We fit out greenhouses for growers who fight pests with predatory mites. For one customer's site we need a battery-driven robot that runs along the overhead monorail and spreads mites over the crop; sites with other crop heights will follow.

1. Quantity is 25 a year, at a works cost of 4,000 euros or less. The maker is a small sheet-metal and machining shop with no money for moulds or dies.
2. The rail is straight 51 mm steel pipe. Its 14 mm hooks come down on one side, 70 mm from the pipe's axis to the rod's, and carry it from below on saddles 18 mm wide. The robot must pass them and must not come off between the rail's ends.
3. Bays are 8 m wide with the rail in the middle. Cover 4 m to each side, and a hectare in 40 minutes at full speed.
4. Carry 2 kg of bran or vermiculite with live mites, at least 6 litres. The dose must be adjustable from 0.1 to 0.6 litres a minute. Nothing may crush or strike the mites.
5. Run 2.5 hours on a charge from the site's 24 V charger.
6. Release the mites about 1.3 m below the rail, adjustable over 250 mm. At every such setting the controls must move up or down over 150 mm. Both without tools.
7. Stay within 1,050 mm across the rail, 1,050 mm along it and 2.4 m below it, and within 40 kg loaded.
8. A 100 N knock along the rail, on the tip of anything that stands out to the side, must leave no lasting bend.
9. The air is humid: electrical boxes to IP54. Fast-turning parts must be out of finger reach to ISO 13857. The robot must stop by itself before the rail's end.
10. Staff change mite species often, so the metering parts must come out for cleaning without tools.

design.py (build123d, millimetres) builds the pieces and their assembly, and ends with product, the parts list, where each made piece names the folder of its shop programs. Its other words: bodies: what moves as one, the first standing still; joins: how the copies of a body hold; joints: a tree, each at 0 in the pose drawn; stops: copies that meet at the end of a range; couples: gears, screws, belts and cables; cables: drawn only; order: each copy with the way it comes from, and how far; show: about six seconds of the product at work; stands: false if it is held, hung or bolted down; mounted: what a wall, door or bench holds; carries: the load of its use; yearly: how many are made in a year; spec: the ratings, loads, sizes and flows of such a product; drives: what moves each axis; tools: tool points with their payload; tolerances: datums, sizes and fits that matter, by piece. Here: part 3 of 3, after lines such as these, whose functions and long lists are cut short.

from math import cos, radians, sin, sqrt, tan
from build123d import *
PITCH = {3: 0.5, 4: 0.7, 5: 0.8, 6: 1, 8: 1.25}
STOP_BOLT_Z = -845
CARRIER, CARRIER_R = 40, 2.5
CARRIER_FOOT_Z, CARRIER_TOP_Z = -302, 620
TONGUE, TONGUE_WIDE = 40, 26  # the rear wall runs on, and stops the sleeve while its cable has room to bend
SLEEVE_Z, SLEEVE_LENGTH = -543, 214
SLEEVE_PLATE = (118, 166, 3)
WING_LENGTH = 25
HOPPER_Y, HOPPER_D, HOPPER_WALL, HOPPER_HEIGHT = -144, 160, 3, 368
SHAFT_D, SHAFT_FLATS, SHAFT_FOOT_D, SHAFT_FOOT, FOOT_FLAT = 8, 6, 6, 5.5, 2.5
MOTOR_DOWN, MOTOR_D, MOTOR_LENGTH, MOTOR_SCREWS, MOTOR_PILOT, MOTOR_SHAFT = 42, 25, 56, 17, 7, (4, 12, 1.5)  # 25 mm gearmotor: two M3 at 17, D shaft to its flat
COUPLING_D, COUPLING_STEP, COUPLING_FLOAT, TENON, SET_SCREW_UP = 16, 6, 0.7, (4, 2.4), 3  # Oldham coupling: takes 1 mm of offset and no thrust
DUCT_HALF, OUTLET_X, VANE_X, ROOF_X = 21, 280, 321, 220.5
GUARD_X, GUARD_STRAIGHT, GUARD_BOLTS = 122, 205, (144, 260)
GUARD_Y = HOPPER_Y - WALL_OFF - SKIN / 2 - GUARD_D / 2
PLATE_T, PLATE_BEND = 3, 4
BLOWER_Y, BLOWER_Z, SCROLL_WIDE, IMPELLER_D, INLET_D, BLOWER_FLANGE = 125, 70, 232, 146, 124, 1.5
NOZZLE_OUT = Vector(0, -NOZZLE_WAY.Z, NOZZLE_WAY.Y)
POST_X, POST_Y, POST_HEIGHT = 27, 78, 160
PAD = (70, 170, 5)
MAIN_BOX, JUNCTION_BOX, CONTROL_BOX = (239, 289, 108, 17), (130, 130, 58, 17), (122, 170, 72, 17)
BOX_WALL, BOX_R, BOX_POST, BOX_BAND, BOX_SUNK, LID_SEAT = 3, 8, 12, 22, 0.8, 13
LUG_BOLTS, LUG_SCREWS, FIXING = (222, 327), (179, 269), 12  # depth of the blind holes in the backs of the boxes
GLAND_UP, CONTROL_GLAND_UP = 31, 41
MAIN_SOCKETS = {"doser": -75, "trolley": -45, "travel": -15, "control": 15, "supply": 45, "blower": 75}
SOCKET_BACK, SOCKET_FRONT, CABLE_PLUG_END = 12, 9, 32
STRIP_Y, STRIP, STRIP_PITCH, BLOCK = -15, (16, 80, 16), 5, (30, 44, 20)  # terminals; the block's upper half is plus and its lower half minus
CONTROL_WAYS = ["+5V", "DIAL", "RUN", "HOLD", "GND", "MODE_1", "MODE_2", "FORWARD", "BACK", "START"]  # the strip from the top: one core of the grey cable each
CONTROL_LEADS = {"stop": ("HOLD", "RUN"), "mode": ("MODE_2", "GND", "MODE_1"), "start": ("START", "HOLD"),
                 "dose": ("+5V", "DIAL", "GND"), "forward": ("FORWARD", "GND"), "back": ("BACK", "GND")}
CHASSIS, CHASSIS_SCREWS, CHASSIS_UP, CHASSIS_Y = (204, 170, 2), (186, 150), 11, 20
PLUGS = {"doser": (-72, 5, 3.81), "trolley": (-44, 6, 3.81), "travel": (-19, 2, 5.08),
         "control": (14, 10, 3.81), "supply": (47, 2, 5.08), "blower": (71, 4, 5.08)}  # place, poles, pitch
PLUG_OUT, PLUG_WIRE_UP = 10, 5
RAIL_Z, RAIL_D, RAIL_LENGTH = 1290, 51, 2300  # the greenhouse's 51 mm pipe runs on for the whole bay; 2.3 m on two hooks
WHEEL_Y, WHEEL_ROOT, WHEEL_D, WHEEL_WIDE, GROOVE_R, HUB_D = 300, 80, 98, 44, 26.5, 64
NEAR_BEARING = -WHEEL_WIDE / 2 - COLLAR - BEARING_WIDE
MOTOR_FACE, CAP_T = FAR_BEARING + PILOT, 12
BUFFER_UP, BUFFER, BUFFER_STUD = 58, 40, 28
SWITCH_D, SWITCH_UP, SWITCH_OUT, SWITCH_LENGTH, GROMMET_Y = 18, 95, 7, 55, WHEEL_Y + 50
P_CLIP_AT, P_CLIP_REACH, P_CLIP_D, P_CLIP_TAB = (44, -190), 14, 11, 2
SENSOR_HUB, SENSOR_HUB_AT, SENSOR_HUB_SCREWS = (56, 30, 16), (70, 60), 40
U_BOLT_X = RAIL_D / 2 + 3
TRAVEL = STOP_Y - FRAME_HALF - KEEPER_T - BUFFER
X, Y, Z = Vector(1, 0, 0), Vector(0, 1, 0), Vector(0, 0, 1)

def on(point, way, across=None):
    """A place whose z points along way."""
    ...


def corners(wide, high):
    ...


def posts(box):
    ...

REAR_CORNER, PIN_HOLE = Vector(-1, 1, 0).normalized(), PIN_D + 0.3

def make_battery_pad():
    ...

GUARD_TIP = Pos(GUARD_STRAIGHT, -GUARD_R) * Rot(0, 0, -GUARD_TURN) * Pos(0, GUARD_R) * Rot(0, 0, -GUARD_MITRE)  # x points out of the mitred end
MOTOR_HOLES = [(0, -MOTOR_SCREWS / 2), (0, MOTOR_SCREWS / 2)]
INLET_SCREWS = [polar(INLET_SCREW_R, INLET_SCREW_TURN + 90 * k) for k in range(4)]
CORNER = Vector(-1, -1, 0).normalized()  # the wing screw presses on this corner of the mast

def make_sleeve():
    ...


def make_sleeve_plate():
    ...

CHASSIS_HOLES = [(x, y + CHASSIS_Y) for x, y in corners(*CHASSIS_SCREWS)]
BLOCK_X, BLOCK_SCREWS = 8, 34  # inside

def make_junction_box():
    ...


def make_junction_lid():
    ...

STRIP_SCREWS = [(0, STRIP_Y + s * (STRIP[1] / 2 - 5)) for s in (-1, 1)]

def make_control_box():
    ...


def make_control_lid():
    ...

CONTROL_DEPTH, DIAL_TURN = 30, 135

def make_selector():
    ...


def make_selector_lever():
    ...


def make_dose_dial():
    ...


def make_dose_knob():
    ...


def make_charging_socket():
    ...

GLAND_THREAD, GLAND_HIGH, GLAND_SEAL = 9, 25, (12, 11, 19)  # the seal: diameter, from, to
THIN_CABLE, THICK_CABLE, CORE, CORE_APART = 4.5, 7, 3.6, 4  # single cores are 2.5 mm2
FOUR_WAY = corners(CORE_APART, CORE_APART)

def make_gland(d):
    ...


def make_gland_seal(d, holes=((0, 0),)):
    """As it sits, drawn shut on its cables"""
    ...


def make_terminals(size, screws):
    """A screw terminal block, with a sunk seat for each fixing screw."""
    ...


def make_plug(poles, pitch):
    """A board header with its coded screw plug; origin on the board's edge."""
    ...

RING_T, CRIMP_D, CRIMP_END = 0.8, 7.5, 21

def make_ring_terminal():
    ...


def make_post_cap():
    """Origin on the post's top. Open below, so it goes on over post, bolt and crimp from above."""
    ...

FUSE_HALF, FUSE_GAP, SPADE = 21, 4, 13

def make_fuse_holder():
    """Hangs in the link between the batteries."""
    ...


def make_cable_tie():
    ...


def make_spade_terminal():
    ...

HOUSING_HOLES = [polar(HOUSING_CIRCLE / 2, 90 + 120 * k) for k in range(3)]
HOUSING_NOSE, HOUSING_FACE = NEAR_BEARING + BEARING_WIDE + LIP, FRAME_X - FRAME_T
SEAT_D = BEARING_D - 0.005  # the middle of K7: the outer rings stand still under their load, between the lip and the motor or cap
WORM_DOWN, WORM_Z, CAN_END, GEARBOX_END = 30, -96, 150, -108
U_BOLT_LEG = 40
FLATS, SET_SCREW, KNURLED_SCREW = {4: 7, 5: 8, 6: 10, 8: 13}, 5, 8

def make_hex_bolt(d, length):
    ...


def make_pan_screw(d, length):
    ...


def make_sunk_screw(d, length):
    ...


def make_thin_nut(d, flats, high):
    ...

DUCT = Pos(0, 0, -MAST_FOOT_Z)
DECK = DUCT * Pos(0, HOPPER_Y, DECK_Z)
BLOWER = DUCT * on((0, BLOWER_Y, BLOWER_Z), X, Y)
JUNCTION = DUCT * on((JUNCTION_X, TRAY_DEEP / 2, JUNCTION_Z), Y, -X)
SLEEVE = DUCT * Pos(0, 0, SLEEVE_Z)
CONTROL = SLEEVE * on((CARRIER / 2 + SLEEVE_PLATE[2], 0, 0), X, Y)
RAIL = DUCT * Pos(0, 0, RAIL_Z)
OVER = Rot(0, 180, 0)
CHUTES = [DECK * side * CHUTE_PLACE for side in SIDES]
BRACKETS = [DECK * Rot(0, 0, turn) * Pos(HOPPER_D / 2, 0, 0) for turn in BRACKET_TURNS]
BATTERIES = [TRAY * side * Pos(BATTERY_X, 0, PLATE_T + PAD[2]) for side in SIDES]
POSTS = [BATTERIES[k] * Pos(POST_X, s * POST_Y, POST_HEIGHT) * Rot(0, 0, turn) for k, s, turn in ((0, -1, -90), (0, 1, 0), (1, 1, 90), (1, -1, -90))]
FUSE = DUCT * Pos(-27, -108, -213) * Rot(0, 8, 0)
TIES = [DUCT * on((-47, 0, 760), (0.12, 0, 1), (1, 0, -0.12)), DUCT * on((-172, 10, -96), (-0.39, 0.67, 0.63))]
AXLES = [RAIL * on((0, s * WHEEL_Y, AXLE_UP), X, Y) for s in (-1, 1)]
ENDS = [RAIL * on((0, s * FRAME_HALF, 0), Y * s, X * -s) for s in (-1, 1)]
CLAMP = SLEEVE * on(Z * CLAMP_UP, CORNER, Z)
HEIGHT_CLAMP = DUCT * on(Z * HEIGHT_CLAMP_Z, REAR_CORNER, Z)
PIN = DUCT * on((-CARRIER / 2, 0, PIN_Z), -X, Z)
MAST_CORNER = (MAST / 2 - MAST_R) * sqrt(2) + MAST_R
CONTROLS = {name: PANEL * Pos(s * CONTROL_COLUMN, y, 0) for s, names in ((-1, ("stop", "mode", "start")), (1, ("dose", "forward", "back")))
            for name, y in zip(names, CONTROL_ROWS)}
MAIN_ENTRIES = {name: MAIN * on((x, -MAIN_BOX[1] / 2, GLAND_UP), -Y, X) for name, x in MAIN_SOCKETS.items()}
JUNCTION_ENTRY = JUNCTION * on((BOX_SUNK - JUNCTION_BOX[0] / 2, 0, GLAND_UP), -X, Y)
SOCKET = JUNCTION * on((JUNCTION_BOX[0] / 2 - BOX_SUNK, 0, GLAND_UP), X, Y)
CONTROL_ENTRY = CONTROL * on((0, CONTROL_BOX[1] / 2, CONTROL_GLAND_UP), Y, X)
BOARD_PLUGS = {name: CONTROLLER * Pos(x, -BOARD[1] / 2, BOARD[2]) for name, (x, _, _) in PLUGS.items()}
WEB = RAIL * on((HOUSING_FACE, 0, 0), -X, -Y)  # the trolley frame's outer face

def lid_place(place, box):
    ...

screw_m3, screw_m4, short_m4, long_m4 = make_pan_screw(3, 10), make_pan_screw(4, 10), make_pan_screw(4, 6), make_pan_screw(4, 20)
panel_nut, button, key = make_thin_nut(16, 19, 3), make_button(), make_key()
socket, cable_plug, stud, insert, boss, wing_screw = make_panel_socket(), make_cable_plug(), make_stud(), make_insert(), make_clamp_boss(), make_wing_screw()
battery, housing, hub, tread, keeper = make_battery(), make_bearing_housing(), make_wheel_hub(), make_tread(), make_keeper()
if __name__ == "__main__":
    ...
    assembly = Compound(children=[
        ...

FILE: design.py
        BOARD_PLUGS["doser"] * make_plug(*PLUGS["doser"][1:]),  # Doser plug-1
        BOARD_PLUGS["trolley"] * make_plug(*PLUGS["trolley"][1:]),  # Trolley plug-1
        BOARD_PLUGS["travel"] * make_plug(*PLUGS["travel"][1:]),  # Travel plug-1
        BOARD_PLUGS["control"] * make_plug(*PLUGS["control"][1:]),  # Control plug-1
        BOARD_PLUGS["supply"] * make_plug(*PLUGS["supply"][1:]),  # Supply plug-1
        BOARD_PLUGS["blower"] * make_plug(*PLUGS["blower"][1:]),  # Blower plug-1

        *[place * Pos(0, 0, -PAD[2]) * make_battery_pad() for place in BATTERIES],  # Battery pad
        *[place * battery for place in BATTERIES],  # Battery
        *[place * make_ring_terminal() for place in POSTS],  # Ring terminal
        *[place * Pos(0, 0, RING_T) * make_hex_bolt(5, 8) for place in POSTS],  # Post bolt
        *[place * make_post_cap() for place in POSTS],  # Post cap
        FUSE * make_fuse_holder(),  # Fuse holder-1
        *[FUSE * on(X * s * (FUSE_HALF + 1.5), X * s, Z) * make_spade_terminal() for s in (-1, 1)],  # Spade terminal
        *[place * make_cable_tie() for place in TIES],  # Cable tie
        JUNCTION * make_junction_box(),  # Junction box-1
        lid_place(JUNCTION, JUNCTION_BOX) * make_junction_lid(),  # Junction lid-1
        *[JUNCTION * Pos(x, y, 0.12 - PLATE_T) * OVER * make_sunk_screw(4, 12) for x, y in posts(JUNCTION_BOX)],  # Junction box screw
        JUNCTION * Pos(BLOCK_X, 0, CHASSIS_UP) * make_terminals(BLOCK, BLOCK_SCREWS),  # Terminal block-1
        *[JUNCTION * Pos(BLOCK_X, s * BLOCK_SCREWS / 2, CHASSIS_UP + 4) * screw_m3 for s in (-1, 1)],  # Terminal screw
        SOCKET * make_charging_socket(),  # Charging socket-1
        SOCKET * Pos(0, 0, BOX_SUNK - BOX_WALL) * OVER * panel_nut,  # Socket nut-7
        JUNCTION_ENTRY * make_gland(16),  # Gland-1
        JUNCTION_ENTRY * make_gland_seal(CORE, FOUR_WAY),  # Four-way gland seal-1
        JUNCTION_ENTRY * Pos(0, 0, BOX_SUNK - BOX_WALL) * OVER * make_thin_nut(16, 22, 5),  # Gland nut-1

        SLEEVE * make_sleeve(),  # Sleeve-1
        CONTROL * Pos(0, 0, -SLEEVE_PLATE[2]) * make_sleeve_plate(),  # Sleeve plate-1
        CLAMP * Pos(0, 0, CARRIER / sqrt(2)) * boss,  # Clamp boss-1
        CLAMP * Pos(0, 0, MAST_CORNER + WING_LENGTH) * Rot(0, 0, 70) * wing_screw,  # Wing screw-1
        CONTROL * make_control_box(),  # Control box-1
        lid_place(CONTROL, CONTROL_BOX) * make_control_lid(),  # Control lid-1
        CONTROL_ENTRY * make_gland(20),  # Wide gland-1
        CONTROL_ENTRY * make_gland_seal(THICK_CABLE),  # Wide gland seal-1
        CONTROL_ENTRY * Pos(0, 0, -BOX_WALL) * OVER * make_thin_nut(20, 26, 5),  # Wide gland nut-1
        *[CONTROL * Pos(x, y, -SLEEVE_PLATE[2]) * OVER * make_pan_screw(4, 12) for x, y in posts(CONTROL_BOX)],  # Control box screw
        CONTROL * Pos(0, STRIP_Y, CHASSIS_UP) * make_terminals(STRIP, STRIP[1] - 10),  # Terminal strip-1
        *[CONTROL * Pos(x, y, CHASSIS_UP + 4) * screw_m3 for x, y in STRIP_SCREWS],  # Terminal screw
        CONTROLS["stop"] * button,  # Stop button-1
        *[CONTROLS[name] * button for name in ("start", "forward", "back")],  # Push button
        CONTROLS["mode"] * make_selector(),  # Selector-1
        CONTROLS["mode"] * make_selector_lever(),  # Selector lever-1
        CONTROLS["dose"] * make_dose_dial(),  # Dose dial-1
        CONTROLS["dose"] * make_dose_knob(),  # Dose knob-1
        *[place * Pos(0, 0, -BOX_WALL) * OVER * panel_nut for place in CONTROLS.values()],  # Panel nut
    ])


# ---------------------------------------------------------------- wiring
def way_points(points, place=DUCT, body="carriage"):
    return [(body, (place * Pos(point)).position, None) for point in points]


def port(place, point, way, body="carriage"):
    """A point at which a cable has a set direction."""
    return [(body, (place * Pos(point)).position, Plane(place * on(point, way)).z_dir)]


def passing(entry, x=0, y=0, inward=True, body="carriage"):
    """Straight through a gland."""
    ends = (GLAND_HIGH + 1, -GLAND_THREAD - 1)[::1 if inward else -1]
    return [stop for z in ends for stop in port(entry, (x, y, z), -Z if inward else Z, body)]


def abreast(points, across, behind=0):
    """The same way for a neighbour in the bundle."""
    ways = [(Vector(b) - Vector(a)).normalized() for a, b in zip([points[0], *points], [*points[1:], points[-1]])]
    sides = [way.cross(Y).normalized() for way in ways]
    return [Vector(point) + side * across + side.cross(way) * behind for point, way, side in zip(points, ways, sides)]


def cable(d, colour, *stretches):
    stops = [stop for stretch in stretches for stop in stretch]
    through = []
    for k, (body, point, way) in enumerate(stops):
        if way is None:
            before, after = point - stops[k - 1][1], stops[k + 1][1] - point
            way = (before.normalized() * after.length + after.normalized() * before.length).normalized()
        through.append([body, [round(v, 2) for v in point], [round(v, 3) for v in way]])
    return {"d": d, "finish": f"{colour} plastic", "through": through}


def into_plug(name, side=0):
    return port(MAIN_ENTRIES[name], (side * CORE_APART / 2, 0, CABLE_PLUG_END), -Z)


def pigtail(d, colour, name, side=0):
    """Inside the main box, from a socket to its plug on the board."""
    return cable(d, colour, port(MAIN_ENTRIES[name], (side * CORE_APART / 2, 0, -SOCKET_BACK), -Z), port(BOARD_PLUGS[name], (side * PLUGS[name][2] / 2, -PLUG_OUT, PLUG_WIRE_UP), Y))


def from_post(k):
    return port(POSTS[k], (CRIMP_END, 0, CRIMP_D / 2 - 0.4), X)


def at_block(y, side, way):
    return port(JUNCTION, (BLOCK_X + side * BLOCK[0] / 2, y, CHASSIS_UP + 13), way)


RED, BLACK, GREY = "#a82430", "black", "#a9a69c"
IN_CLIP = [(HOUSING_FACE - P_CLIP_D / 2, P_CLIP_AT[0] - P_CLIP_REACH, RAIL_Z + P_CLIP_AT[1] + z) for z in (40, 14, -14, -34)]
MAST_RUN = [*IN_CLIP, (-54, 20, 998), (-38, 2, 900), (-41, 0, 820), (-47, 0, 760), (-68, 0, 623), (-97, 0, 424), (-108, 0, 329), (-125, -2, 246), (-139, -8, 169),
            (-149, -15, 80), (-150, -17, 10), (-134, -18, -40), (-94, -30, -70), (-44, -42, -90), (-4, -44, -120), (8, -44, -170)]

RETURN_RUN = [(-10, -84, -150), (-14, -72, -114), (-42, -60, -97), (-100, -38, -102), (-146, -18, -114), (-172, 10, -96), (-174, 36, -40),
              (-156, 46, 30), (-132, 40, 93), (-102, 38, 124), (-56, 46, 138)]
SUPPLY_RUN = [(140, 126, -198), (128, 126, -234), (92, 126, -258), (0, 126, -256), (-100, 112, -224), (-175, 62, -190), (-226, 22, -150), (-242, 12, -100),
              (-232, 20, -40), (-215, 30, 23), (-192, 40, 79), (-165, 47, 117), (-127, 53, 152), (-90, 57, 166), (-62, 61, 174)]
CAN_FACE = AXLES[0] * on((CAN_END, -WORM_DOWN, WORM_Z + 6), X, Z)
HUB_FACE = WEB * Pos(-SENSOR_HUB_AT[0], SENSOR_HUB_AT[1], SENSOR_HUB[2] / 2)


def switch_lead(s, *rest):
    return cable(3, BLACK, port(ENDS[s > 0], (0, SWITCH_UP, SWITCH_OUT - SWITCH_LENGTH), -Z),
                 port(RAIL, (-18, s * GROMMET_Y, SWITCH_UP), -X), port(RAIL, (HOUSING_FACE - 3, s * GROMMET_Y, SWITCH_UP), -X), *rest)


def control_wires():
    """Two wires from each control to the terminal strip, three from dial and selector. Each lies in a loop, and lets the lid come 150 off the box."""
    wires, lanes, turn_y, high, low = [], {-1: 0, 1: 0}, 52, 49, 33
    for name, place in CONTROLS.items():
        x, y, _ = (CONTROL.inverse() * place).position
        side, far = (1 if x > 0 else -1), (-1 if y > 0 else 1)
        for k, signal in zip((-1, 0, 1) if name in ("dose", "mode") else (-1, 1), CONTROL_LEADS[name]):
            lane, terminal_y = side * (36 + 2.4 * lanes[side]), STRIP_Y + ((len(CONTROL_WAYS) - 1) / 2 - CONTROL_WAYS.index(signal)) * STRIP_PITCH
            lanes[side] += 1
            loop = [((lane, y + 4 * k + 22 * far, high), Y * far), ((lane, turn_y * far, high), Y * far), ((lane, (turn_y + (high - low) / 2) * far, (high + low) / 2), -Z),
                    ((lane, turn_y * far, low), Y * -far), ((lane, terminal_y + 16 * far, low), Y * -far), ((side * 16, terminal_y, low + 4), X * -side),
                    ((x / 5, terminal_y, CHASSIS_UP + STRIP[2]), -Z)]
            wires.append(cable(1.5, "blue" if k else RED, port(place, (0, 4 * k, -CONTROL_DEPTH), -Z, "control"), *(port(CONTROL, *stop, "control") for stop in loop)))
    return wires


# Rails
#   BAT     24 V from the two batteries in series, 10 A blade fuse in their link; junction box, supply pair, supply plug
#   +24V    BAT behind the main relay, 16 A: blower 4.2 A, travel 3.3 A (peak 6.5), doser 0.2 A (peak 0.4)
#   +24V_S  +24V behind a 0.5 A fuse: end switches, and the hold through the stop button
#   RUN     24 V behind the stop button, from start or +24V_S: precharge of +24V through 10 ohms, both relay coils
#   +5V     1 A converter on +24V: controller, encoders, dial
# Each lead ends in a keyed cable plug under the main box; a pigtail joins its socket to the plug on the board
# Travel motor: DRV8873 bridge, travel plug, red and black pair; unpowered, a relay lays 15 ohms across it as a brake
# Its encoder and the two end switches: sensor hub, sensor cable, trolley plug; the controller also brakes by the bay's counted length
# Doser motor and encoder: DRV8871, doser plug, doser cable
# Blower: +24V, speed signal and tacho, blower plug, blower cable
# Stop (latching, normally closed) breaks RUN: the main relay opens, the brake relay falls in, and the three drives' signals are shut off too;
# the controller reads RUN, pulls the relays in after the precharge, and lets them go at 21 V, on a stall or when it resets;
# the two buttons, the selector, forward, back and the dial: terminal strip, grey cable, control plug
cables = [
    cable(CORE, RED, from_post(2), way_points([(-96, -119, -142), (-102, -118, -172), (-86, -112, -198)]), port(FUSE, (-FUSE_HALF - SPADE - 2, 0, 0), X), port(FUSE, (-FUSE_GAP, 0, 0), X)),
    cable(CORE, BLACK, from_post(0), way_points([(89, -121, -143), (76, -117, -184), (44, -110, -211)]), port(FUSE, (FUSE_HALF + SPADE + 2, 0, 0), -X), port(FUSE, (FUSE_GAP, 0, 0), -X)),
    cable(CORE, RED, from_post(1), way_points([(128, 86, -126), (139, 108, -156)]), passing(JUNCTION_ENTRY, *FOUR_WAY[1]), at_block(12, -1, X)),
    cable(CORE, BLACK, from_post(3), way_points([(-70, 122, -110), (-30, 128, -102), (60, 128, -102), (112, 128, -107), (139, 129, -153)]),
          passing(JUNCTION_ENTRY, *FOUR_WAY[3]), at_block(-4, -1, X)),
    *[cable(CORE, colour, at_block(-4 + 8 * s, -1, -X), way_points([(-32, -3 + 4 * s, GLAND_UP - 2 + 2 * s)], JUNCTION),
            passing(JUNCTION_ENTRY, *FOUR_WAY[1 - s], inward=False), way_points(abreast(SUPPLY_RUN, 1.9 * s)), into_plug("supply", s))
      for s, colour in ((1, RED), (-1, BLACK))],
    *[cable(2.4, colour, port(SOCKET, (3 * s, 0, -16), -Z), at_block(8 * s, 1, -X)) for s, colour in ((1, RED), (-1, BLACK))],
    *[cable(CORE, colour, port(CAN_FACE, (2 * s, 6, 0), Z), way_points([(-88 + 2 * s, -60, RAIL_Z + 28), (-72 + 2 * s, 8, RAIL_Z - 50)]),
            way_points(abreast(MAST_RUN, 1.9 * s, -1.6) + [(6, -52, -214), (-3, -74 - 2 * s, -234 - 2 * s), (-12, -94, -208)] + abreast(RETURN_RUN, 1.9 * s, -1.6) + [(-8 + 2 * s, 54, 156)]),
            into_plug("travel", s))
      for s, colour in ((1, RED), (-1, BLACK))],
    cable(THIN_CABLE, BLACK, port(HUB_FACE, (0, -SENSOR_HUB[1] / 2, 0), -Y), way_points([(-58, 52, RAIL_Z - 40)]),
          way_points(abreast(MAST_RUN, 0, 2.2) + [(10, -46, -232), (-2, -68, -260), (-14, -90, -232)] + abreast(RETURN_RUN, 0, 2.2) + [(14, 50, 150)]), into_plug("trolley")),
    switch_lead(1, way_points([(-66, GROMMET_Y - 16, 112), (-60, WHEEL_Y - 10, 116), (-54, 180, 110), (-54, 100, 104)], RAIL), port(HUB_FACE, (-10, SENSOR_HUB[1] / 2, 0), -Y)),
    switch_lead(-1, way_points([(-66, 16 - GROMMET_Y, 112), (-60, 10 - WHEEL_Y, 116), (-54, -140, 110), (-54, 40, 100)], RAIL), port(HUB_FACE, (10, SENSOR_HUB[1] / 2, 0), -Y)),
    cable(3, BLACK, port(CAN_FACE, (8, -10, 0), Z), port(HUB_FACE, (SENSOR_HUB[0] / 2, 0, 0), -X)),
    cable(THIN_CABLE, BLACK, port(DECK, (0, 8, -MOTOR_DOWN - 62.5), (0, 0.8, -0.6)), way_points([(-8, -96, 160), (-26, -42, 156), (-28, 14, 152), (-8, 34, 140), (34, 38, 128), (66, 54, 158)]),
          into_plug("doser")),
    cable(THICK_CABLE, BLACK, port(BLOWER, (0, 0, -SCROLL_WIDE / 2), -Z), way_points([(-146, 114, 86), (-148, 92, 126), (-122, 76, 156), (-90, 67, 171)]), into_plug("blower")),
    cable(THICK_CABLE, GREY, port(CONTROL, (0, STRIP_Y + STRIP[1] / 2, CHASSIS_UP + STRIP[2] / 2), Y, "control"), passing(CONTROL_ENTRY, inward=False, body="control"),
          way_points([(45, 34, -397), (23, 61, -440), (6, 64, -490), (-16, 56, -575)], body="control"),
          way_points([(-48, 46, -640), (-88, 42, -658), (-134, 40, -630), (-164, 40, -561), (-176, 40, -453), (-172, 40, -295), (-168, 40, -174), (-178, 35, -101),
                      (-189, 35, -45), (-172, 46, 25), (-139, 50, 97), (-109, 46, 134), (-70, 52, 151), (-34, 59, 168)]), into_plug("control")),
    *[pigtail(THIN_CABLE, BLACK, name) for name in ("doser", "trolley")], pigtail(THICK_CABLE, GREY, "control"), pigtail(THICK_CABLE, BLACK, "blower"),
    *[pigtail(CORE, colour, name, s) for name in ("travel", "supply") for s, colour in ((1, RED), (-1, BLACK))],
    *control_wires(),
]


# ---------------------------------------------------------------- order of assembly
def some(name, *numbers):
    return [f"{name}-{k}" for k in numbers]


def every(name, count):
    return some(name, *range(1, count + 1))


def put(names, way=None, travel=40, **more):
    step = {"put": [names] if isinstance(names, str) else names, **more}
    return step if way is None else {**step, "from": [round(v, 4) for v in way], "travel": travel}


def group(name, *steps):
    return {"group": name, "steps": list(steps)}


def axis_of(place):
    return Plane(place).z_dir


def each(name, places, travel=30, first=1, sign=1):
    """One step a copy, each along its place's z."""
    return [put(f"{name}-{k}", axis_of(place) * sign, travel) for k, place in enumerate(places, first)]


def bearing(k):
    return [f"Bearing outer ring-{k}", f"Bearing inner ring-{k}"]


def wheel_set(k, shaft):
    return [group(f"bearing unit {k}", put(f"Bearing housing-{k}"), put(bearing(2 * k - 1), -X, 50), put(shaft, X, 100),
                  put(f"Bearing spacer-{k}", -X, 80), put(bearing(2 * k), -X, 60), put(f"Axle clip-{2 * k - 1}", -Y, 30)),
            group(f"wheel {k}", put(f"Wheel hub-{k}"), put(f"Tread-{k}", X, 60))]


def chute_set(k):
    under = -axis_of(CHUTES[k - 1])
    return group(f"chute {k}", put(f"Chute-{k}"), put(f"Chute lip-{k}", under), put(some("Lip rivet", 2 * k - 1, 2 * k), under))


def box_screws(k):
    return some("Lid screw", *range(4 * k - 3, 4 * k + 1))


PLUG_NAMES = [f"{name.capitalize()} plug-1" for name in PLUGS]
SOCKET_NAMES, CABLE_PLUG_NAMES = ([f"{name.capitalize()} {part}-1" for name in MAIN_SOCKETS] for part in ("socket", "cable plug"))
CHEEK_WAYS = [NOZZLE_OUT, Vector(0, NOZZLE_OUT.Y, -NOZZLE_OUT.Z)]
control_steps = [
    group("panel", put("Control lid-1"), put(["Stop button-1", *every("Push button", 3)], X, 50), put(["Selector-1", "Selector lever-1"], X, 50),
          put(["Dose dial-1", "Dose knob-1"], X, 50), put(every("Panel nut", 6), -X, 50)),
    group("control", put("Sleeve-1"), put("Sleeve plate-1", X), put("Clamp boss-1", CORNER), put("Wing screw-1", CORNER, 50),
          put("Control box-1", X), put(every("Control box screw", 4), -X), put("Terminal strip-1", X, 80), put(some("Terminal screw", 3, 4), X, 80),
          put(["Wide gland-1", "Wide gland seal-1"], Z), put("Wide gland nut-1", path=[[0, 0, -12], [60, 0, 0]]), put("@panel", X, 50), put(box_screws(3), X)),
]
carriage_steps = [
    put("Carrier-1"), put("Battery tray-1", -Z, 200), put("@blower plate", Y, 60), put("Platform-1", -Y), put(every("Enclosure bar", 2), Y), put("Hopper stay-1", -Y),
    put("Clamp boss-2", REAR_CORNER),
    put(every("Gasket spacer", 4), -Y, 260), put(every("Gasket", 2), -Y, 260), put("@spreader", -Y, 300), put(every("Duct washer", 4), -Y, 280), put(every("Duct nut", 4), -Y, 280),
    put(every("Mast seal", 2), -Y, 200), put("@blower", Y), put(every("Blower nut", 4), Y, 220),
    put("@floor", Z, 60), put(every("Floor screw", 2), Z), put("@doser drive", path=[[0, 0, -40], [0, -130, 0]]), put(every("Mount screw", 2), -Z),
    put("Thrust washer-1", Z), put("Metering disc-1", Z), put(every("Wiper", 2), Z), put(every("Port shield", 2), Z), put(every("Shield screw", 4), Z),
    put("Stirrer-1", Z), put("Stirrer screw-1", Z),
    put("@hopper", Z, 400), put(every("Bracket screw", 4), Z), put(every("Bracket nut", 4), -Z, 100),
    put("Thumb screw-1", path=[[0, -30, 0], [0, 0, 80]]), put("Hopper lid-1", Z),
    put("@right guard", -Y), put("@left guard", -Y), put(every("Guard washer", 4), -Y), put(every("Guard bolt", 4), -Y, 60),
    put("@main box", Y), put(every("Lug bolt", 4), Y, 150), put(every("Lug washer", 4), -Y, 14), put(every("Lug nut", 4), -Y, 16),
    put("Main lid-1", Y), put(box_screws(1), Y),
    put("@junction box", Y), put(every("Junction box screw", 4), -Y, 30), put("Junction lid-1", Y), put(box_screws(2), Y),
    put("Mast-1", Z, 1550), put("Wing screw-2", REAR_CORNER, 50), put("Height pin-1", -X, 70), put("Pin clip-1", -Z, 30),
    put("@control", -Z, 470), put("Stop bolt-1", X, 70), put("Stop nut-1", -X),
    put(every("Mast spacer", 2), -X, 60), put("@trolley", -X, 100), put(every("Mast bolt", 2), -X, 90), put(every("Mast washer", 2), X), put(every("Mast nut", 2), X),
    put(every("Battery pad", 2), path=[[0, 0, 20], [0, -280, 0]]), put("@right battery", path=[[0, 0, 11], [0, -280, 0]]), put("@left battery", path=[[0, 0, 11], [0, -280, 0]]),
    put("Fuse holder-1", -Y), put("Spade terminal-1", -X), put("Spade terminal-2", X),
    put(CABLE_PLUG_NAMES, -Z, 12), put(every("Cable tie", 2), in_place="tied"),
]
order = [
    group("right front", put("Right front wall-1"), put("Nut plate-1", Y)),
    group("left front", put("Left front wall-1"), put("Nut plate-2", Y)),
    *[group(f"{side} guard", put(f"{side.capitalize()} guard tube-1"), put(some("Guard bush", k, k + 1), Y)) for k, side in ((1, "right"), (3, "left"))],
    chute_set(1), chute_set(2),
    group("feed", put("Splitter-1"), put(some("Insert", 1, 2), Z), put(some("Insert", 3, 4), -Z), *[put(f"@chute {k}", Plane(place).x_dir) for k, place in enumerate(CHUTES, 1)]),
    group("spreader", put("Duct floor-1"), put("@right front", -Y), put("@left front", -Y), put(["Right rear wall-1", "Left rear wall-1"], Z, 100), put("Duct roof-1", Z, 100),
          put("Nozzle cheek-1", X), put("Nozzle cheek-2", -X), put(some("Cheek rivet", 1, 2), CHEEK_WAYS[0]), put(some("Cheek rivet", 3, 4), CHEEK_WAYS[1]),
          put("@feed", Z, 80), put(some("Ear rivet", 1, 4), -Y), put(some("Ear rivet", 2, 3), Y)),
    group("blower", put(["Blower housing-1", "Impeller-1"]), put("Inlet guard-1", X), put("Inlet guard-2", -X),
          put(some("Inlet screw", 1, 2, 3, 4), X), put(some("Inlet screw", 5, 6, 7, 8), -X)),
    group("blower plate", put("Blower plate-1"), put(every("Duct stud", 4), Y), put(every("Blower stud", 4), -Y)),
    group("doser drive", put(["Doser motor-1", "Doser motor shaft-1"]), put("Doser motor mount-1", Z), put(every("Doser motor screw", 2), Z),
          put("Motor hub-1", Z), put("Set screw-1", X), put("Coupling disc-1", Z), put("Motor boot-1", -Z)),
    group("floor", put("Hopper floor-1"), put(every("Rim insert", 4), Z), put("Doser bush-1", -Z), put("Lip seal-1", Z), put("Doser shaft-1", Z, 50),
          put("Shaft hub-1", -Z), put("Set screw-2", -Y)),
    group("hopper", put("Hopper-1"), *[put(f"Hopper {part}-{k}", Plane(place).x_dir * sign, 25)
                                       for k, place in enumerate(BRACKETS, 1) for part, sign in (("bracket", 1), ("screw", 1), ("nut", -1))]),
    group("board plate", put("Board plate-1"), put(every("Standoff", 6), -Y)),
    group("board", put("Controller board-1"), put(PLUG_NAMES, Y)),
    group("main box", put("Main box-1"), put(every("Wall lug", 4), -Y), put(every("Lug screw", 4), -Y), put(SOCKET_NAMES, -Z),
          put(every("Socket nut", 6), path=[[0, 0, 12], [0, 100, 0]]), put("@board plate", Y, 120), put(every("Board plate screw", 4), Y, 120),
          put("@board", Y, 120), put(every("Board screw", 6), Y, 120)),
    group("junction box", put("Junction box-1"), put("Terminal block-1", Y, 70), put(some("Terminal screw", 1, 2), Y, 70), put("Charging socket-1", -X),
          put("Socket nut-7", path=[[18, 0, 0], [0, 50, 0]]), put(["Gland-1", "Four-way gland seal-1"], X), put("Gland nut-1", path=[[-12, 0, 0], [0, 50, 0]])),
    *control_steps, *wheel_set(1, "Drive axle-1"), *wheel_set(2, "Idler axle-1"),
    group("trolley", put("Trolley frame-1"), put("@bearing unit 1", -X, 90), put("@bearing unit 2", -X, 90), put("Key-3", Y, 20),
          put(["Travel motor-1", "Travel motor output-1"], -X, 60), put("Idler cap-1", -X), put(every("Housing screw", 6), X, 110),
          put(some("Key", 1, 2), Y, 20), put("@wheel 1", X, 70), put("@wheel 2", X, 70), put(some("Axle clip", 2, 4), -Y, 30),
          put("Switch nut-2", -Z, 20), put("Switch nut-4", -Z, 20), *each("End switch", ENDS, 60), put("Switch nut-1", -Y), put("Switch nut-3", Y),
          *each("Keeper", ENDS), put(some("Keeper bolt", 1, 2), -Y), put(some("Keeper bolt", 3, 4), Y), put(some("Keeper nut", 1, 2), Y, 16), put(some("Keeper nut", 3, 4), -Y, 16),
          *each("Buffer", ENDS), *each("Buffer nut", ENDS, 14, sign=-1),
          put(every("Grommet", 2), -X), put("Sensor hub-1", -X), put(every("Sensor hub screw", 2), -X), put("Cable clip-1", -X), put("Cable clip screw-1", -X)),
    *[group(f"{side} battery", put(f"Battery-{k}"), put(some("Ring terminal", 2 * k - 1, 2 * k), Z), put(some("Post bolt", 2 * k - 1, 2 * k), Z),
            put(some("Post cap", 2 * k - 1, 2 * k), Z))
      for k, side in ((1, "right"), (2, "left"))],
    group("sprinkler", *carriage_steps),
    put("Rail-1"), put(every("Rail hook", 2), path=[[0, 0, -10], [60, 0, 0]]), put("@sprinkler", -Y, 1700),
    put(every("End stop", 2), Z), put(every("U bolt", 2), -Z, 90), put(every("U bolt nut", 4), Z),
]


def copies_in(steps):
    return [name for step in steps for name in (copies_in(step["steps"]) if "group" in step else step["put"]) if not name.startswith("@")]


def wheel_body(k):
    return [f"Wheel hub-{k}", f"Tread-{k}", f"Key-{k}", f"Bearing spacer-{k}", *some("Bearing inner ring", 2 * k - 1, 2 * k), *some("Axle clip", 2 * k - 1, 2 * k)]


bodies = {
    "rail": ["Rail-1", *every("Rail hook", 2), *every("End stop", 2), *every("U bolt", 2), *every("U bolt nut", 4)],
    "drive wheel": ["Drive axle-1", "Key-3", "Travel motor output-1", *wheel_body(1)],
    "idler": ["Idler axle-1", *wheel_body(2)],
    "doser": ["Doser motor shaft-1", "Motor hub-1", "Coupling disc-1", "Shaft hub-1", *every("Set screw", 2), "Doser shaft-1", "Metering disc-1", "Stirrer-1", "Stirrer screw-1"],
    "impeller": ["Impeller-1"],
    "wing screw": ["Wing screw-1"],
    "height screw": ["Wing screw-2"],
    "height pin": ["Height pin-1", "Pin clip-1"],
    "selector": ["Selector lever-1"],
    "dose knob": ["Dose knob-1"],
}
for body, steps in (("control", control_steps), ("carriage", order)):
    bodies[body] = [name for name in copies_in(steps) if not any(name in names for names in bodies.values())]


# ---------------------------------------------------------------- pieces
def made(name, material, finish, **more):
    return {name: {"folder": name.lower().replace(" ", "_"), "material": material, "finish": finish, **more}}


def all_made(material, finish, *names):
    return {key: value for name in names for key, value in made(name, material, finish).items()}


def bought(text, finish, *names, **more):
    return {name: {"bought": text, "finish": finish, **more} for name in names}


def stainless(text, *names, **more):
    return bought(text, "stainless steel", *names, material="stainless steel 304", **more)


def tapped(d, points, z0, z1, pitch=None):
    return [{"male": False, "d": d, "pitch": pitch or PITCH[d], "from": [x, y, z0], "to": [x, y, z1]} for x, y in points]


def threaded(d, pitch, z0, z1, points=((0, 0),)):
    return [{"male": True, "d": d, "pitch": pitch, "from": [x, y, z0], "to": [x, y, z1]} for x, y in points]


def lid_threads(box):
    return tapped(4, posts(box), box[2], box[2] - 16)


def box_name(box, part):
    return f"IP65 enclosure {box[0]} x {box[1]} x {box[2] + box[3]}, {part}"


ALUMINIUM, LIGHT_GREY, MIDDLE = "aluminium", "#c4c5bf plastic", [(0, 0)]
PANEL_THREAD = threaded(16, 1, 0, -12)
TRAVEL_MOTOR = "worm gear motor 24 V 60 W, 20:1, 150 rpm, hollow shaft 12, with Hall encoder and suppression"
DOSER_MOTOR = "planetary gear motor 25 mm, 24 V 4 W, 100:1, 40 rpm, with Hall encoder and suppression"
BLOWER_UNIT = "double-inlet blower 146 mm, brushless fan motor 24 V 100 W, 2200 rpm, with Hall encoder output"
GLAND = "cable gland M{} x 1.5 with sealing insert, IP68"  # each is ordered with the insert for its cables; one name for all
CONNECTORS = {"doser": "5-way, 5 A", "trolley": "6-way, 5 A", "travel": "2-way, coding A, 16 A", "control": "12-way, 3 A", "supply": "2-way, coding B, 16 A", "blower": "4-way, 7 A"}
HUB_THREAD = [{"male": False, "d": 3, "pitch": PITCH[3], "from": [COUPLING_D / 2, 0, SET_SCREW_UP], "to": [MOTOR_SHAFT[0] / 2, 0, SET_SCREW_UP]}]
SELECTOR, DIAL = "selector switch 16 mm, 3 positions with detent, 24 V, IP65", "potentiometer 10k, 16 mm, with friction dial, IP65"
pieces = {
    **all_made("aluminium 6063-T6", ALUMINIUM, "Mast", "Carrier", "Sleeve", "Chute", "Hopper bracket"),
    **all_made("aluminium 5052-H32", ALUMINIUM, "Platform", "Blower plate", "Battery tray", "Enclosure bar", "Sleeve plate", "Duct floor", "Duct roof",
               "Right front wall", "Left front wall", "Right rear wall", "Left rear wall", "Nozzle cheek", "Chute lip", "Inlet guard", "Board plate", "Trolley frame", "Keeper", "Nut plate"),
    **all_made("aluminium 6061-T6", ALUMINIUM, "Hopper stay", "Bearing housing", "Bearing spacer", "Idler cap", "Wheel hub", "Mast spacer", "Clamp boss", "Guard bush"),
    **all_made("aluminium 6061-T4", ALUMINIUM, "Right guard tube", "Left guard tube"),
    **all_made("stainless steel 304", "stainless steel", "End stop", "Port shield"),
    **all_made("stainless steel 303", "stainless steel", "Drive axle", "Idler axle", "Doser shaft"),
    **all_made("rubber EPDM", "black rubber", "Gasket", "Mast seal", "Battery pad"),
    **all_made("acetal (POM)", "black plastic", "Hopper floor"), **made("Metering disc", "acetal (POM)", "white plastic"),
    **all_made("PA12", "black plastic", "Splitter", "Doser motor mount"), **made("Hopper", "acrylic", "clear"), **made("Tread", "TPU", "#b5651d plastic"),
    **made("Wiper", "silicone", "white rubber"), **made("Stirrer", "PP", "white plastic", flexible=True), **made("Controller board", "FR4", "green"),
    **made("Hopper lid", "PP", "white plastic"),

    **bought("greenhouse rail pipe 51 x 2.25", "#d8cfb8 paint", "Rail", material="mild steel S235"),
    **bought("monorail hook 14 mm with saddle for 51 mm pipe", "zinc steel", "Rail hook", material="mild steel S235"),
    **bought(TRAVEL_MOTOR, "dark grey paint", "Travel motor", grams=1250, threads=tapped(6, HOUSING_HOLES, MOTOR_FACE, MOTOR_FACE - 11)),
    **bought(TRAVEL_MOTOR, "steel", "Travel motor output", grams=60),
    **bought(DOSER_MOTOR, "steel", "Doser motor", grams=105, threads=tapped(3, MOTOR_HOLES, 0, -6)), **bought(DOSER_MOTOR, "steel", "Doser motor shaft", grams=2.3),
    **bought(BLOWER_UNIT, "zinc steel", "Blower housing", grams=1850,
             threads=[thread for s in (-1, 1) for thread in tapped(4, INLET_SCREWS, s * SCROLL_WIDE / 2, s * (SCROLL_WIDE / 2 - 7))]),
    **bought(BLOWER_UNIT, "dark grey paint", "Impeller", grams=750),
    **bought("insulating cap for M5 battery posts", "black rubber", "Post cap", material="rubber EPDM"),
    **bought("sealed lead-acid traction battery 12 V, 20 Ah at the 2-hour rate", "#1c2c4c plastic", "Battery", material="ABS", grams=7000,
             threads=tapped(5, [(POST_X, -POST_Y), (POST_X, POST_Y)], POST_HEIGHT, POST_HEIGHT - 10)),
    **bought(box_name(MAIN_BOX, "base"), LIGHT_GREY, "Main box", material="ABS", grams=640,
             threads=lid_threads(MAIN_BOX) + tapped(4, CHASSIS_HOLES, CHASSIS_UP, 1.5) + tapped(4, corners(*LUG_SCREWS), 0, FIXING)),
    **bought(box_name(MAIN_BOX, "lid with gasket"), LIGHT_GREY, "Main lid", material="ABS", grams=280),
    **bought(box_name(JUNCTION_BOX, "base"), LIGHT_GREY, "Junction box", material="ABS", grams=150,
             threads=lid_threads(JUNCTION_BOX) + tapped(4, posts(JUNCTION_BOX), 0, FIXING) + tapped(3, [(BLOCK_X, s * BLOCK_SCREWS / 2) for s in (-1, 1)], CHASSIS_UP, 1)),
    **bought(box_name(JUNCTION_BOX, "lid with gasket"), LIGHT_GREY, "Junction lid", material="ABS", grams=75),
    **bought(box_name(CONTROL_BOX, "base"), LIGHT_GREY, "Control box", material="ABS", grams=210,
             threads=lid_threads(CONTROL_BOX) + tapped(4, posts(CONTROL_BOX), 0, FIXING) + tapped(3, STRIP_SCREWS, CHASSIS_UP, 1)),
    **bought(box_name(CONTROL_BOX, "lid with gasket"), LIGHT_GREY, "Control lid", material="ABS", grams=90),
    **bought("enclosure wall lug", LIGHT_GREY, "Wall lug", material="PA6-GF30"),
    **{name: bought(GLAND.format(d), LIGHT_GREY, name, material="PA6", threads=threaded(d, 1.5, 0, -GLAND_THREAD))[name] for name, d in (("Gland", 16), ("Wide gland", 20))},
    **{name: bought(f"lock nut M{d} x 1.5", LIGHT_GREY, name, material="PA6", threads=tapped(d, MIDDLE, 0, 5, 1.5))[name] for name, d in (("Gland nut", 16), ("Wide gland nut", 20))},
    **bought(GLAND.format(16), "black rubber", "Four-way gland seal", material="rubber EPDM"),
    **bought(GLAND.format(20), "black rubber", "Wide gland seal", material="rubber EPDM"),
    **bought("panel nut M16 x 1", "black plastic", "Panel nut", "Socket nut", material="PA6", threads=tapped(16, MIDDLE, 0, 3, 1)),
    **bought("stop button 16 mm, latching, normally closed, 24 V 3 A, with boot", "#8c6a68 rubber", "Stop button", grams=14, threads=PANEL_THREAD),
    **bought("push button 16 mm, 24 V 3 A, with boot", "#7d7a74 rubber", "Push button", grams=14, threads=PANEL_THREAD),
    **bought(SELECTOR, "black plastic", "Selector", grams=20, threads=PANEL_THREAD), **bought(SELECTOR, "black plastic", "Selector lever", grams=5),
    **bought(DIAL, "black plastic", "Dose dial", grams=22, threads=PANEL_THREAD), **bought(DIAL, "black plastic", "Dose knob", grams=6),
    **bought("charging socket 2-pole, 24 V 10 A, IP67", "black plastic", "Charging socket", grams=15, threads=threaded(16, 1, 0, -10)),
    **bought("terminal block 2 x 3-way, 32 A", "#8a8d8f plastic", "Terminal block", grams=35),
    **bought("terminal strip 10-way, 6 A", "white plastic", "Terminal strip", grams=25),
    **{f"{name.capitalize()} plug": {"bought": f"coded plug-in terminal with header, {poles}-way, pitch {pitch}, {12 if pitch > 4 else 8} A", "finish": "#3f9b4f plastic", "grams": 2 * poles}
       for name, (_, poles, pitch) in PLUGS.items()},
    **{f"{name.capitalize()} socket": {"bought": f"keyed panel socket M16, {kind}, IP67", "finish": "black plastic", "grams": 10,
                                       "threads": threaded(16, 1, 0, -9) + threaded(16, 0.75, SOCKET_FRONT, 2)} for name, kind in CONNECTORS.items()},
    **{f"{name.capitalize()} cable plug": {"bought": f"keyed cable plug M16 with screw ring, {kind}, IP67", "finish": "black plastic", "grams": 14,
                                           "threads": tapped(16, MIDDLE, 4, SOCKET_FRONT, 0.75)} for name, kind in CONNECTORS.items()},
    **bought("insulated crimp ring terminal M5", "#e0b030 plastic", "Ring terminal", material="copper", grams=2),
    **bought("insulated crimp spade terminal 4.8", "#e0b030 plastic", "Spade terminal", material="copper", grams=2),
    **bought("in-line holder with blade fuse 32 V 10 A", "black plastic", "Fuse holder", grams=10),
    **bought("laser distance switch M18 x 55, 24 V, NPN, range 1.5 m, IP67", "chrome", "End switch", grams=45, threads=threaded(SWITCH_D, 1, 0, -SWITCH_LENGTH)),
    **stainless("thin nut M18 x 1", "Switch nut", threads=tapped(SWITCH_D, MIDDLE, 0, 4, 1)),
    **bought("sensor junction block, 3 ports, IP67", "#e0b030 plastic", "Sensor hub", grams=40),
    **bought("cellular polyurethane buffer 40 x 40 with M8 stud", "black rubber", "Buffer", grams=50, threads=threaded(8, PITCH[8], 0, -BUFFER_STUD)),
    **bought("grommet 5 x 10", "black rubber", "Grommet", material="rubber EPDM"),
    **bought("plain bush 8 x 10 x 8", "#d9c77a plastic", "Doser bush", material="PA6"),
    **bought("thrust washer 18 x 32 x 1.5", "#d9c77a plastic", "Thrust washer", material="PA6"),
    **{name: bought(f"Oldham hub 16 mm, blind bore {d}", ALUMINIUM, name, material="aluminium 6061-T6", threads=HUB_THREAD)[name]
       for name, d in (("Motor hub", MOTOR_SHAFT[0]), ("Shaft hub", SHAFT_FOOT_D))},
    **bought("Oldham disc 16 mm, 1.5 N m", "black plastic", "Coupling disc", material="acetal (POM)"),
    **bought("end cap for 25 mm motors", "black rubber", "Motor boot", material="rubber EPDM"),
    **bought("P clip for 8 mm", "black plastic", "Cable clip", material="PA6"),
    **bought("cable tie 4 mm", "black plastic", "Cable tie", material="PA6"),
    **bought("lip seal 8 x 14 x 4", "black rubber", "Lip seal", material="rubber NBR"),
    **bought("BEARING 6201", "steel", "Bearing outer ring", "Bearing inner ring"),
    **stainless("parallel key DIN 6885 A 4 x 4 x 20", "Key"), **stainless("DIN6799 9", "Axle clip"),
    **stainless("U bolt M6 for 51 mm pipe", "U bolt", threads=threaded(6, 1, U_BOLT_LEG, U_BOLT_LEG - 20, [(-U_BOLT_X, 0), (U_BOLT_X, 0)])),
    **stainless("wing screw DIN 316 M8 x 25", "Wing screw", threads=threaded(8, 1.25, 0, -WING_LENGTH)),
    **stainless("knurled thumb screw DIN 464 M5 x 12", "Thumb screw", threads=threaded(5, 0.8, 0, -12)),
    **stainless("knurled screw DIN 653 M3 x 8", "Shield screw", threads=threaded(3, PITCH[3], 0, -KNURLED_SCREW)),
    **stainless("knurled screw DIN 653 M4 x 8", "Stirrer screw", threads=threaded(4, PITCH[4], 0, -KNURLED_SCREW)),
    **stainless("clevis pin ISO 2341 B 8 x 45", "Height pin"), **stainless("R clip 1.6 for 8 mm pins", "Pin clip"),
    **stainless("STUD M6x18", "Duct stud", "Blower stud"),
    **stainless("ISO4017 M6x20", "Lug bolt"), **stainless("ISO4017 M6x25", "Keeper bolt"), **stainless("ISO4017 M6x45", "Guard bolt"), **stainless("ISO4017 M5x8", "Post bolt"),
    **stainless("ISO4017 M8x50", "Stop bolt"), **stainless("ISO4017 M8x80", "Mast bolt"),
    **stainless("ISO4762 M6x35", "Housing screw"), **stainless("ISO10642 M3x10", "Floor screw", "Doser motor screw"), **stainless("ISO4026 M3x5", "Set screw"),
    **stainless("ISO7045 M3x6", "Board screw"), **stainless("ISO7045 M3x10", "Mount screw", "Terminal screw"),
    **stainless("ISO7045 M4x6", "Inlet screw", "Cable clip screw"),
    **stainless("ISO7045 M4x10", "Board plate screw"), **stainless("ISO7045 M4x12", "Control box screw"), **stainless("ISO7045 M4x16", "Lug screw", "Hopper screw"),
    **stainless("ISO10642 M4x12", "Junction box screw"), **stainless("ISO7045 M4x20", "Sensor hub screw", "Bracket screw"), **stainless("ISO7045 M4x25", "Lid screw"),
    **stainless("ISO10511 M4", "Bracket nut", "Hopper nut"), **stainless("ISO7040 M6", "U bolt nut", "Keeper nut", "Duct nut", "Blower nut", "Lug nut"),
    **stainless("ISO7040 M8", "Mast nut", "Stop nut", "Buffer nut"), **stainless("STANDOFF M3x10", "Standoff"),
    **stainless("ISO7089 M6", "Guard washer", "Gasket spacer"), **stainless("ISO7089 M8", "Mast washer"),
    **stainless("wide washer ISO 7093 M6", "Duct washer", "Lug washer"),
    **bought("RIVET 3x5", ALUMINIUM, "Cheek rivet"), **bought("RIVET 3x3.5", ALUMINIUM, "Lip rivet"), **bought("RIVET 4x4.6", ALUMINIUM, "Ear rivet"),
    **bought("INSERT M3x4", "brass", "Insert", "Rim insert"),
}

WALLS = ["Right front wall-1", "Left front wall-1", "Right rear wall-1", "Left rear wall-1"]

# Bolts take lock nuts, and screws in tapped metal take thread lock, but for the wing, thumb and knurled screws, the battery posts and those in inserts and on the board
joins = [
    # TIG welds
    *[[name, "Carrier-1", "weld"] for name in ("Platform-1", "Blower plate-1", "Battery tray-1", "Hopper stay-1", "Clamp boss-2", *every("Enclosure bar", 2))],
    *[[wall, plate, "weld"] for wall in WALLS for plate in ("Duct floor-1", "Duct roof-1")],
    ["Sleeve plate-1", "Sleeve-1", "weld"], ["Clamp boss-1", "Sleeve-1", "weld"],
    *[[f"Nut plate-{k}", WALLS[k - 1], "weld"] for k in (1, 2)],
    *[[name, "Rail-1", "weld"] for name in every("Rail hook", 2)],  # by the greenhouse's fitter

    *[[name, "Board plate-1", "press"] for name in every("Standoff", 6)],  # self-clinching
    *[[name, "Blower plate-1", "press"] for name in every("Duct stud", 4) + every("Blower stud", 4)],  # self-clinching
    *[[name, "Splitter-1", "press"] for name in every("Insert", 4)],  # knurled and melted in
    *[[name, "Hopper floor-1", "press"] for name in every("Rim insert", 4)],
    ["Pin clip-1", "Height pin-1", "snap"],
    ["Doser bush-1", "Hopper floor-1", "press"], ["Lip seal-1", "Hopper floor-1", "press"],  # sold oversize, drawn at the size of their seats
    *[[f"Bearing outer ring-{k}", f"Bearing housing-{(k + 1) // 2}", "press"] for k in range(1, 5)],
    *[[f"Bearing inner ring-{k}", "Idler axle-1" if k > 2 else "Drive axle-1", "press"] for k in range(1, 5)],
    *[[f"Axle clip-{k}", "Idler axle-1" if k > 2 else "Drive axle-1", "snap"] for k in range(1, 5)],
    *[[f"Tread-{k}", f"Wheel hub-{k}", "press"] for k in (1, 2)],  # stretched 2.4% over the knurl
    *[[name, "Carrier-1", "glue"] for name in every("Mast seal", 2)],
    *[[f"Battery pad-{k}", "Battery tray-1", "glue"] for k in (1, 2)],
    *[[f"Battery-{k}", f"Battery pad-{k}", "rests"] for k in (1, 2)],
    *[[f"Post cap-{k}", f"Battery-{(k + 1) // 2}", "press"] for k in range(1, 5)],  # stretched on
    ["Hopper lid-1", "Hopper-1", "rests"],
    *[[name, "Controller board-1", "solder"] for name in PLUG_NAMES],  # only the header is soldered; its plug pulls off
    ["Motor boot-1", "Doser motor-1", "press"],  # stretched on
]


def joint(name, kind, fixed, moving, place, **more):
    return {"name": name, "type": kind, "on": fixed, "moves": moving, "at": list(place.position), "axis": list(axis_of(place)), **more}


SLIDE_UP = CARRIER_FOOT_Z - TONGUE - SLEEVE_Z - SLEEVE_LENGTH / 2
SLIDE_DOWN = STOP_BOLT_Z + FLATS[8] / 2 - SLEEVE_Z + SLEEVE_LENGTH / 2

product = {
    "name": "Greenhouse monorail robot that spreads predatory mites",
    "yearly": 25,
    "pieces": pieces,
    "bodies": bodies,
    "joins": joins,
    # Its wing screw holds the carrier while the pin is moved to another hole of the mast, up to 212 higher or 106 lower; it stands here as fixed
    "joints": [
        # and the trolley is free to sway about the round rail
        joint("travel", "slide", "rail", "carriage", RAIL * Rot(-90, 0, 0), range=[-TRAVEL, TRAVEL]),
        joint("drive wheel", "hinge", "carriage", "drive wheel", AXLES[0]),
        joint("idler", "hinge", "carriage", "idler", AXLES[1]),
        joint("doser", "hinge", "carriage", "doser", DECK),
        joint("blower", "hinge", "carriage", "impeller", BLOWER * OVER),
        joint("control slide", "slide", "carriage", "control", SLEEVE, range=[SLIDE_DOWN, SLIDE_UP], after={"wing screw": 180}, holds_by=["Wing screw-1", "Mast-1"]),
        joint("wing screw", "screw", "control", "wing screw", CLAMP, pitch=PITCH[8], range=[0, 6300], comes_out=True),
        joint("height screw", "screw", "carriage", "height screw", HEIGHT_CLAMP, pitch=PITCH[8], range=[0, 6300], comes_out=True),
        joint("height pin", "hinge", "carriage", "height pin", PIN, holds_by="hand"),
        joint("selector", "hinge", "control", "selector", CONTROLS["mode"], range=[-45, 45], holds_by=["Selector-1", "Selector lever-1"]),
        joint("dose knob", "hinge", "control", "dose knob", CONTROLS["dose"], range=[-DIAL_TURN, DIAL_TURN], holds_by=["Dose dial-1", "Dose knob-1"]),
    ],
    "stops": [
        {"joint": "travel", "at": -TRAVEL, "between": ["Buffer-1", "End stop-1"]},
        {"joint": "travel", "at": TRAVEL, "between": ["Buffer-2", "End stop-2"]},
        {"joint": "control slide", "at": SLIDE_UP, "between": ["Sleeve-1", "Carrier-1"]},
        {"joint": "control slide", "at": SLIDE_DOWN, "between": ["Sleeve-1", "Stop bolt-1"]},
    ],
    "couples": [
        {"follows": "drive wheel", "drive": "travel", "between": ["Tread-1", "Rail-1"], "friction": True},
        {"follows": "idler", "drive": "travel", "between": ["Tread-2", "Rail-1"], "friction": True},
    ],
    "drives": [
        {"joint": "travel", "by": ["Travel motor-1", "Travel motor output-1"], "rated": 62, "peak": 125, "speed": 628},
        {"joint": "doser", "by": ["Doser motor-1", "Doser motor shaft-1"], "rated": 0.5, "peak": 1.2, "speed": 240},
        {"joint": "blower", "by": ["Blower housing-1", "Impeller-1"], "rated": 0.3, "peak": 0.45, "speed": 13200},
    ],
    "tools": [{"on": "Hopper floor-1", "at": list(DECK.position), "payload_kg": 2}],
    "cables": cables,
    "order": order,
    "show": [
        {"move": {"wing screw": 180}, "seconds": 0.3},
        {"move": {"control slide": -170}, "seconds": 0.6},
        {"move": {"wing screw": 0, "selector": 45, "dose knob": 100}, "seconds": 0.4},
        {"move": {"travel": TRAVEL - 20, "doser": 200, "blower": 2160}, "seconds": 1.7, "steady": True},
        {"move": {"travel": 20 - TRAVEL, "doser": 600, "blower": 6480}, "seconds": 3.4, "steady": True},
    ],
    "carries": [{"on": ["Metering disc-1"], "newtons": 20}],
    "tolerances": {"Bearing housing": {"features": [{"at": [SEAT_D / 2, 0, NEAR_BEARING], "size": "JS7"}]}},  # 32 K7
    "stands": False,
    "mounted": every("Rail hook", 2),
    "spec": {
        "grams": 35000 + 8000,
        "volts": 24, "watts": 130, "run_hours": 2.5,  # the mean draw; 185 W with all drives at their rating
        "ip": 54,  # of the boxes; the blower is open, and the hopper's lid and the battery caps only keep drips off
        "loads": [{"on": "Right guard tube-1", "newtons": 100, "way": [0, 1, 0], "at": list((DUCT * on((GUARD_X, GUARD_Y, 0), -Y, X) * GUARD_TIP).position)}],
        "flows": [{"of": "air", "bar": 0.003, "in": list((BLOWER * Pos(0, 0, SCROLL_WIDE / 2 - 5)).position), "out": list((DUCT * Pos(s * (OUTLET_X - 2), HOPPER_Y, -5)).position)}
                  for s in (-1, 1)],
    },
}
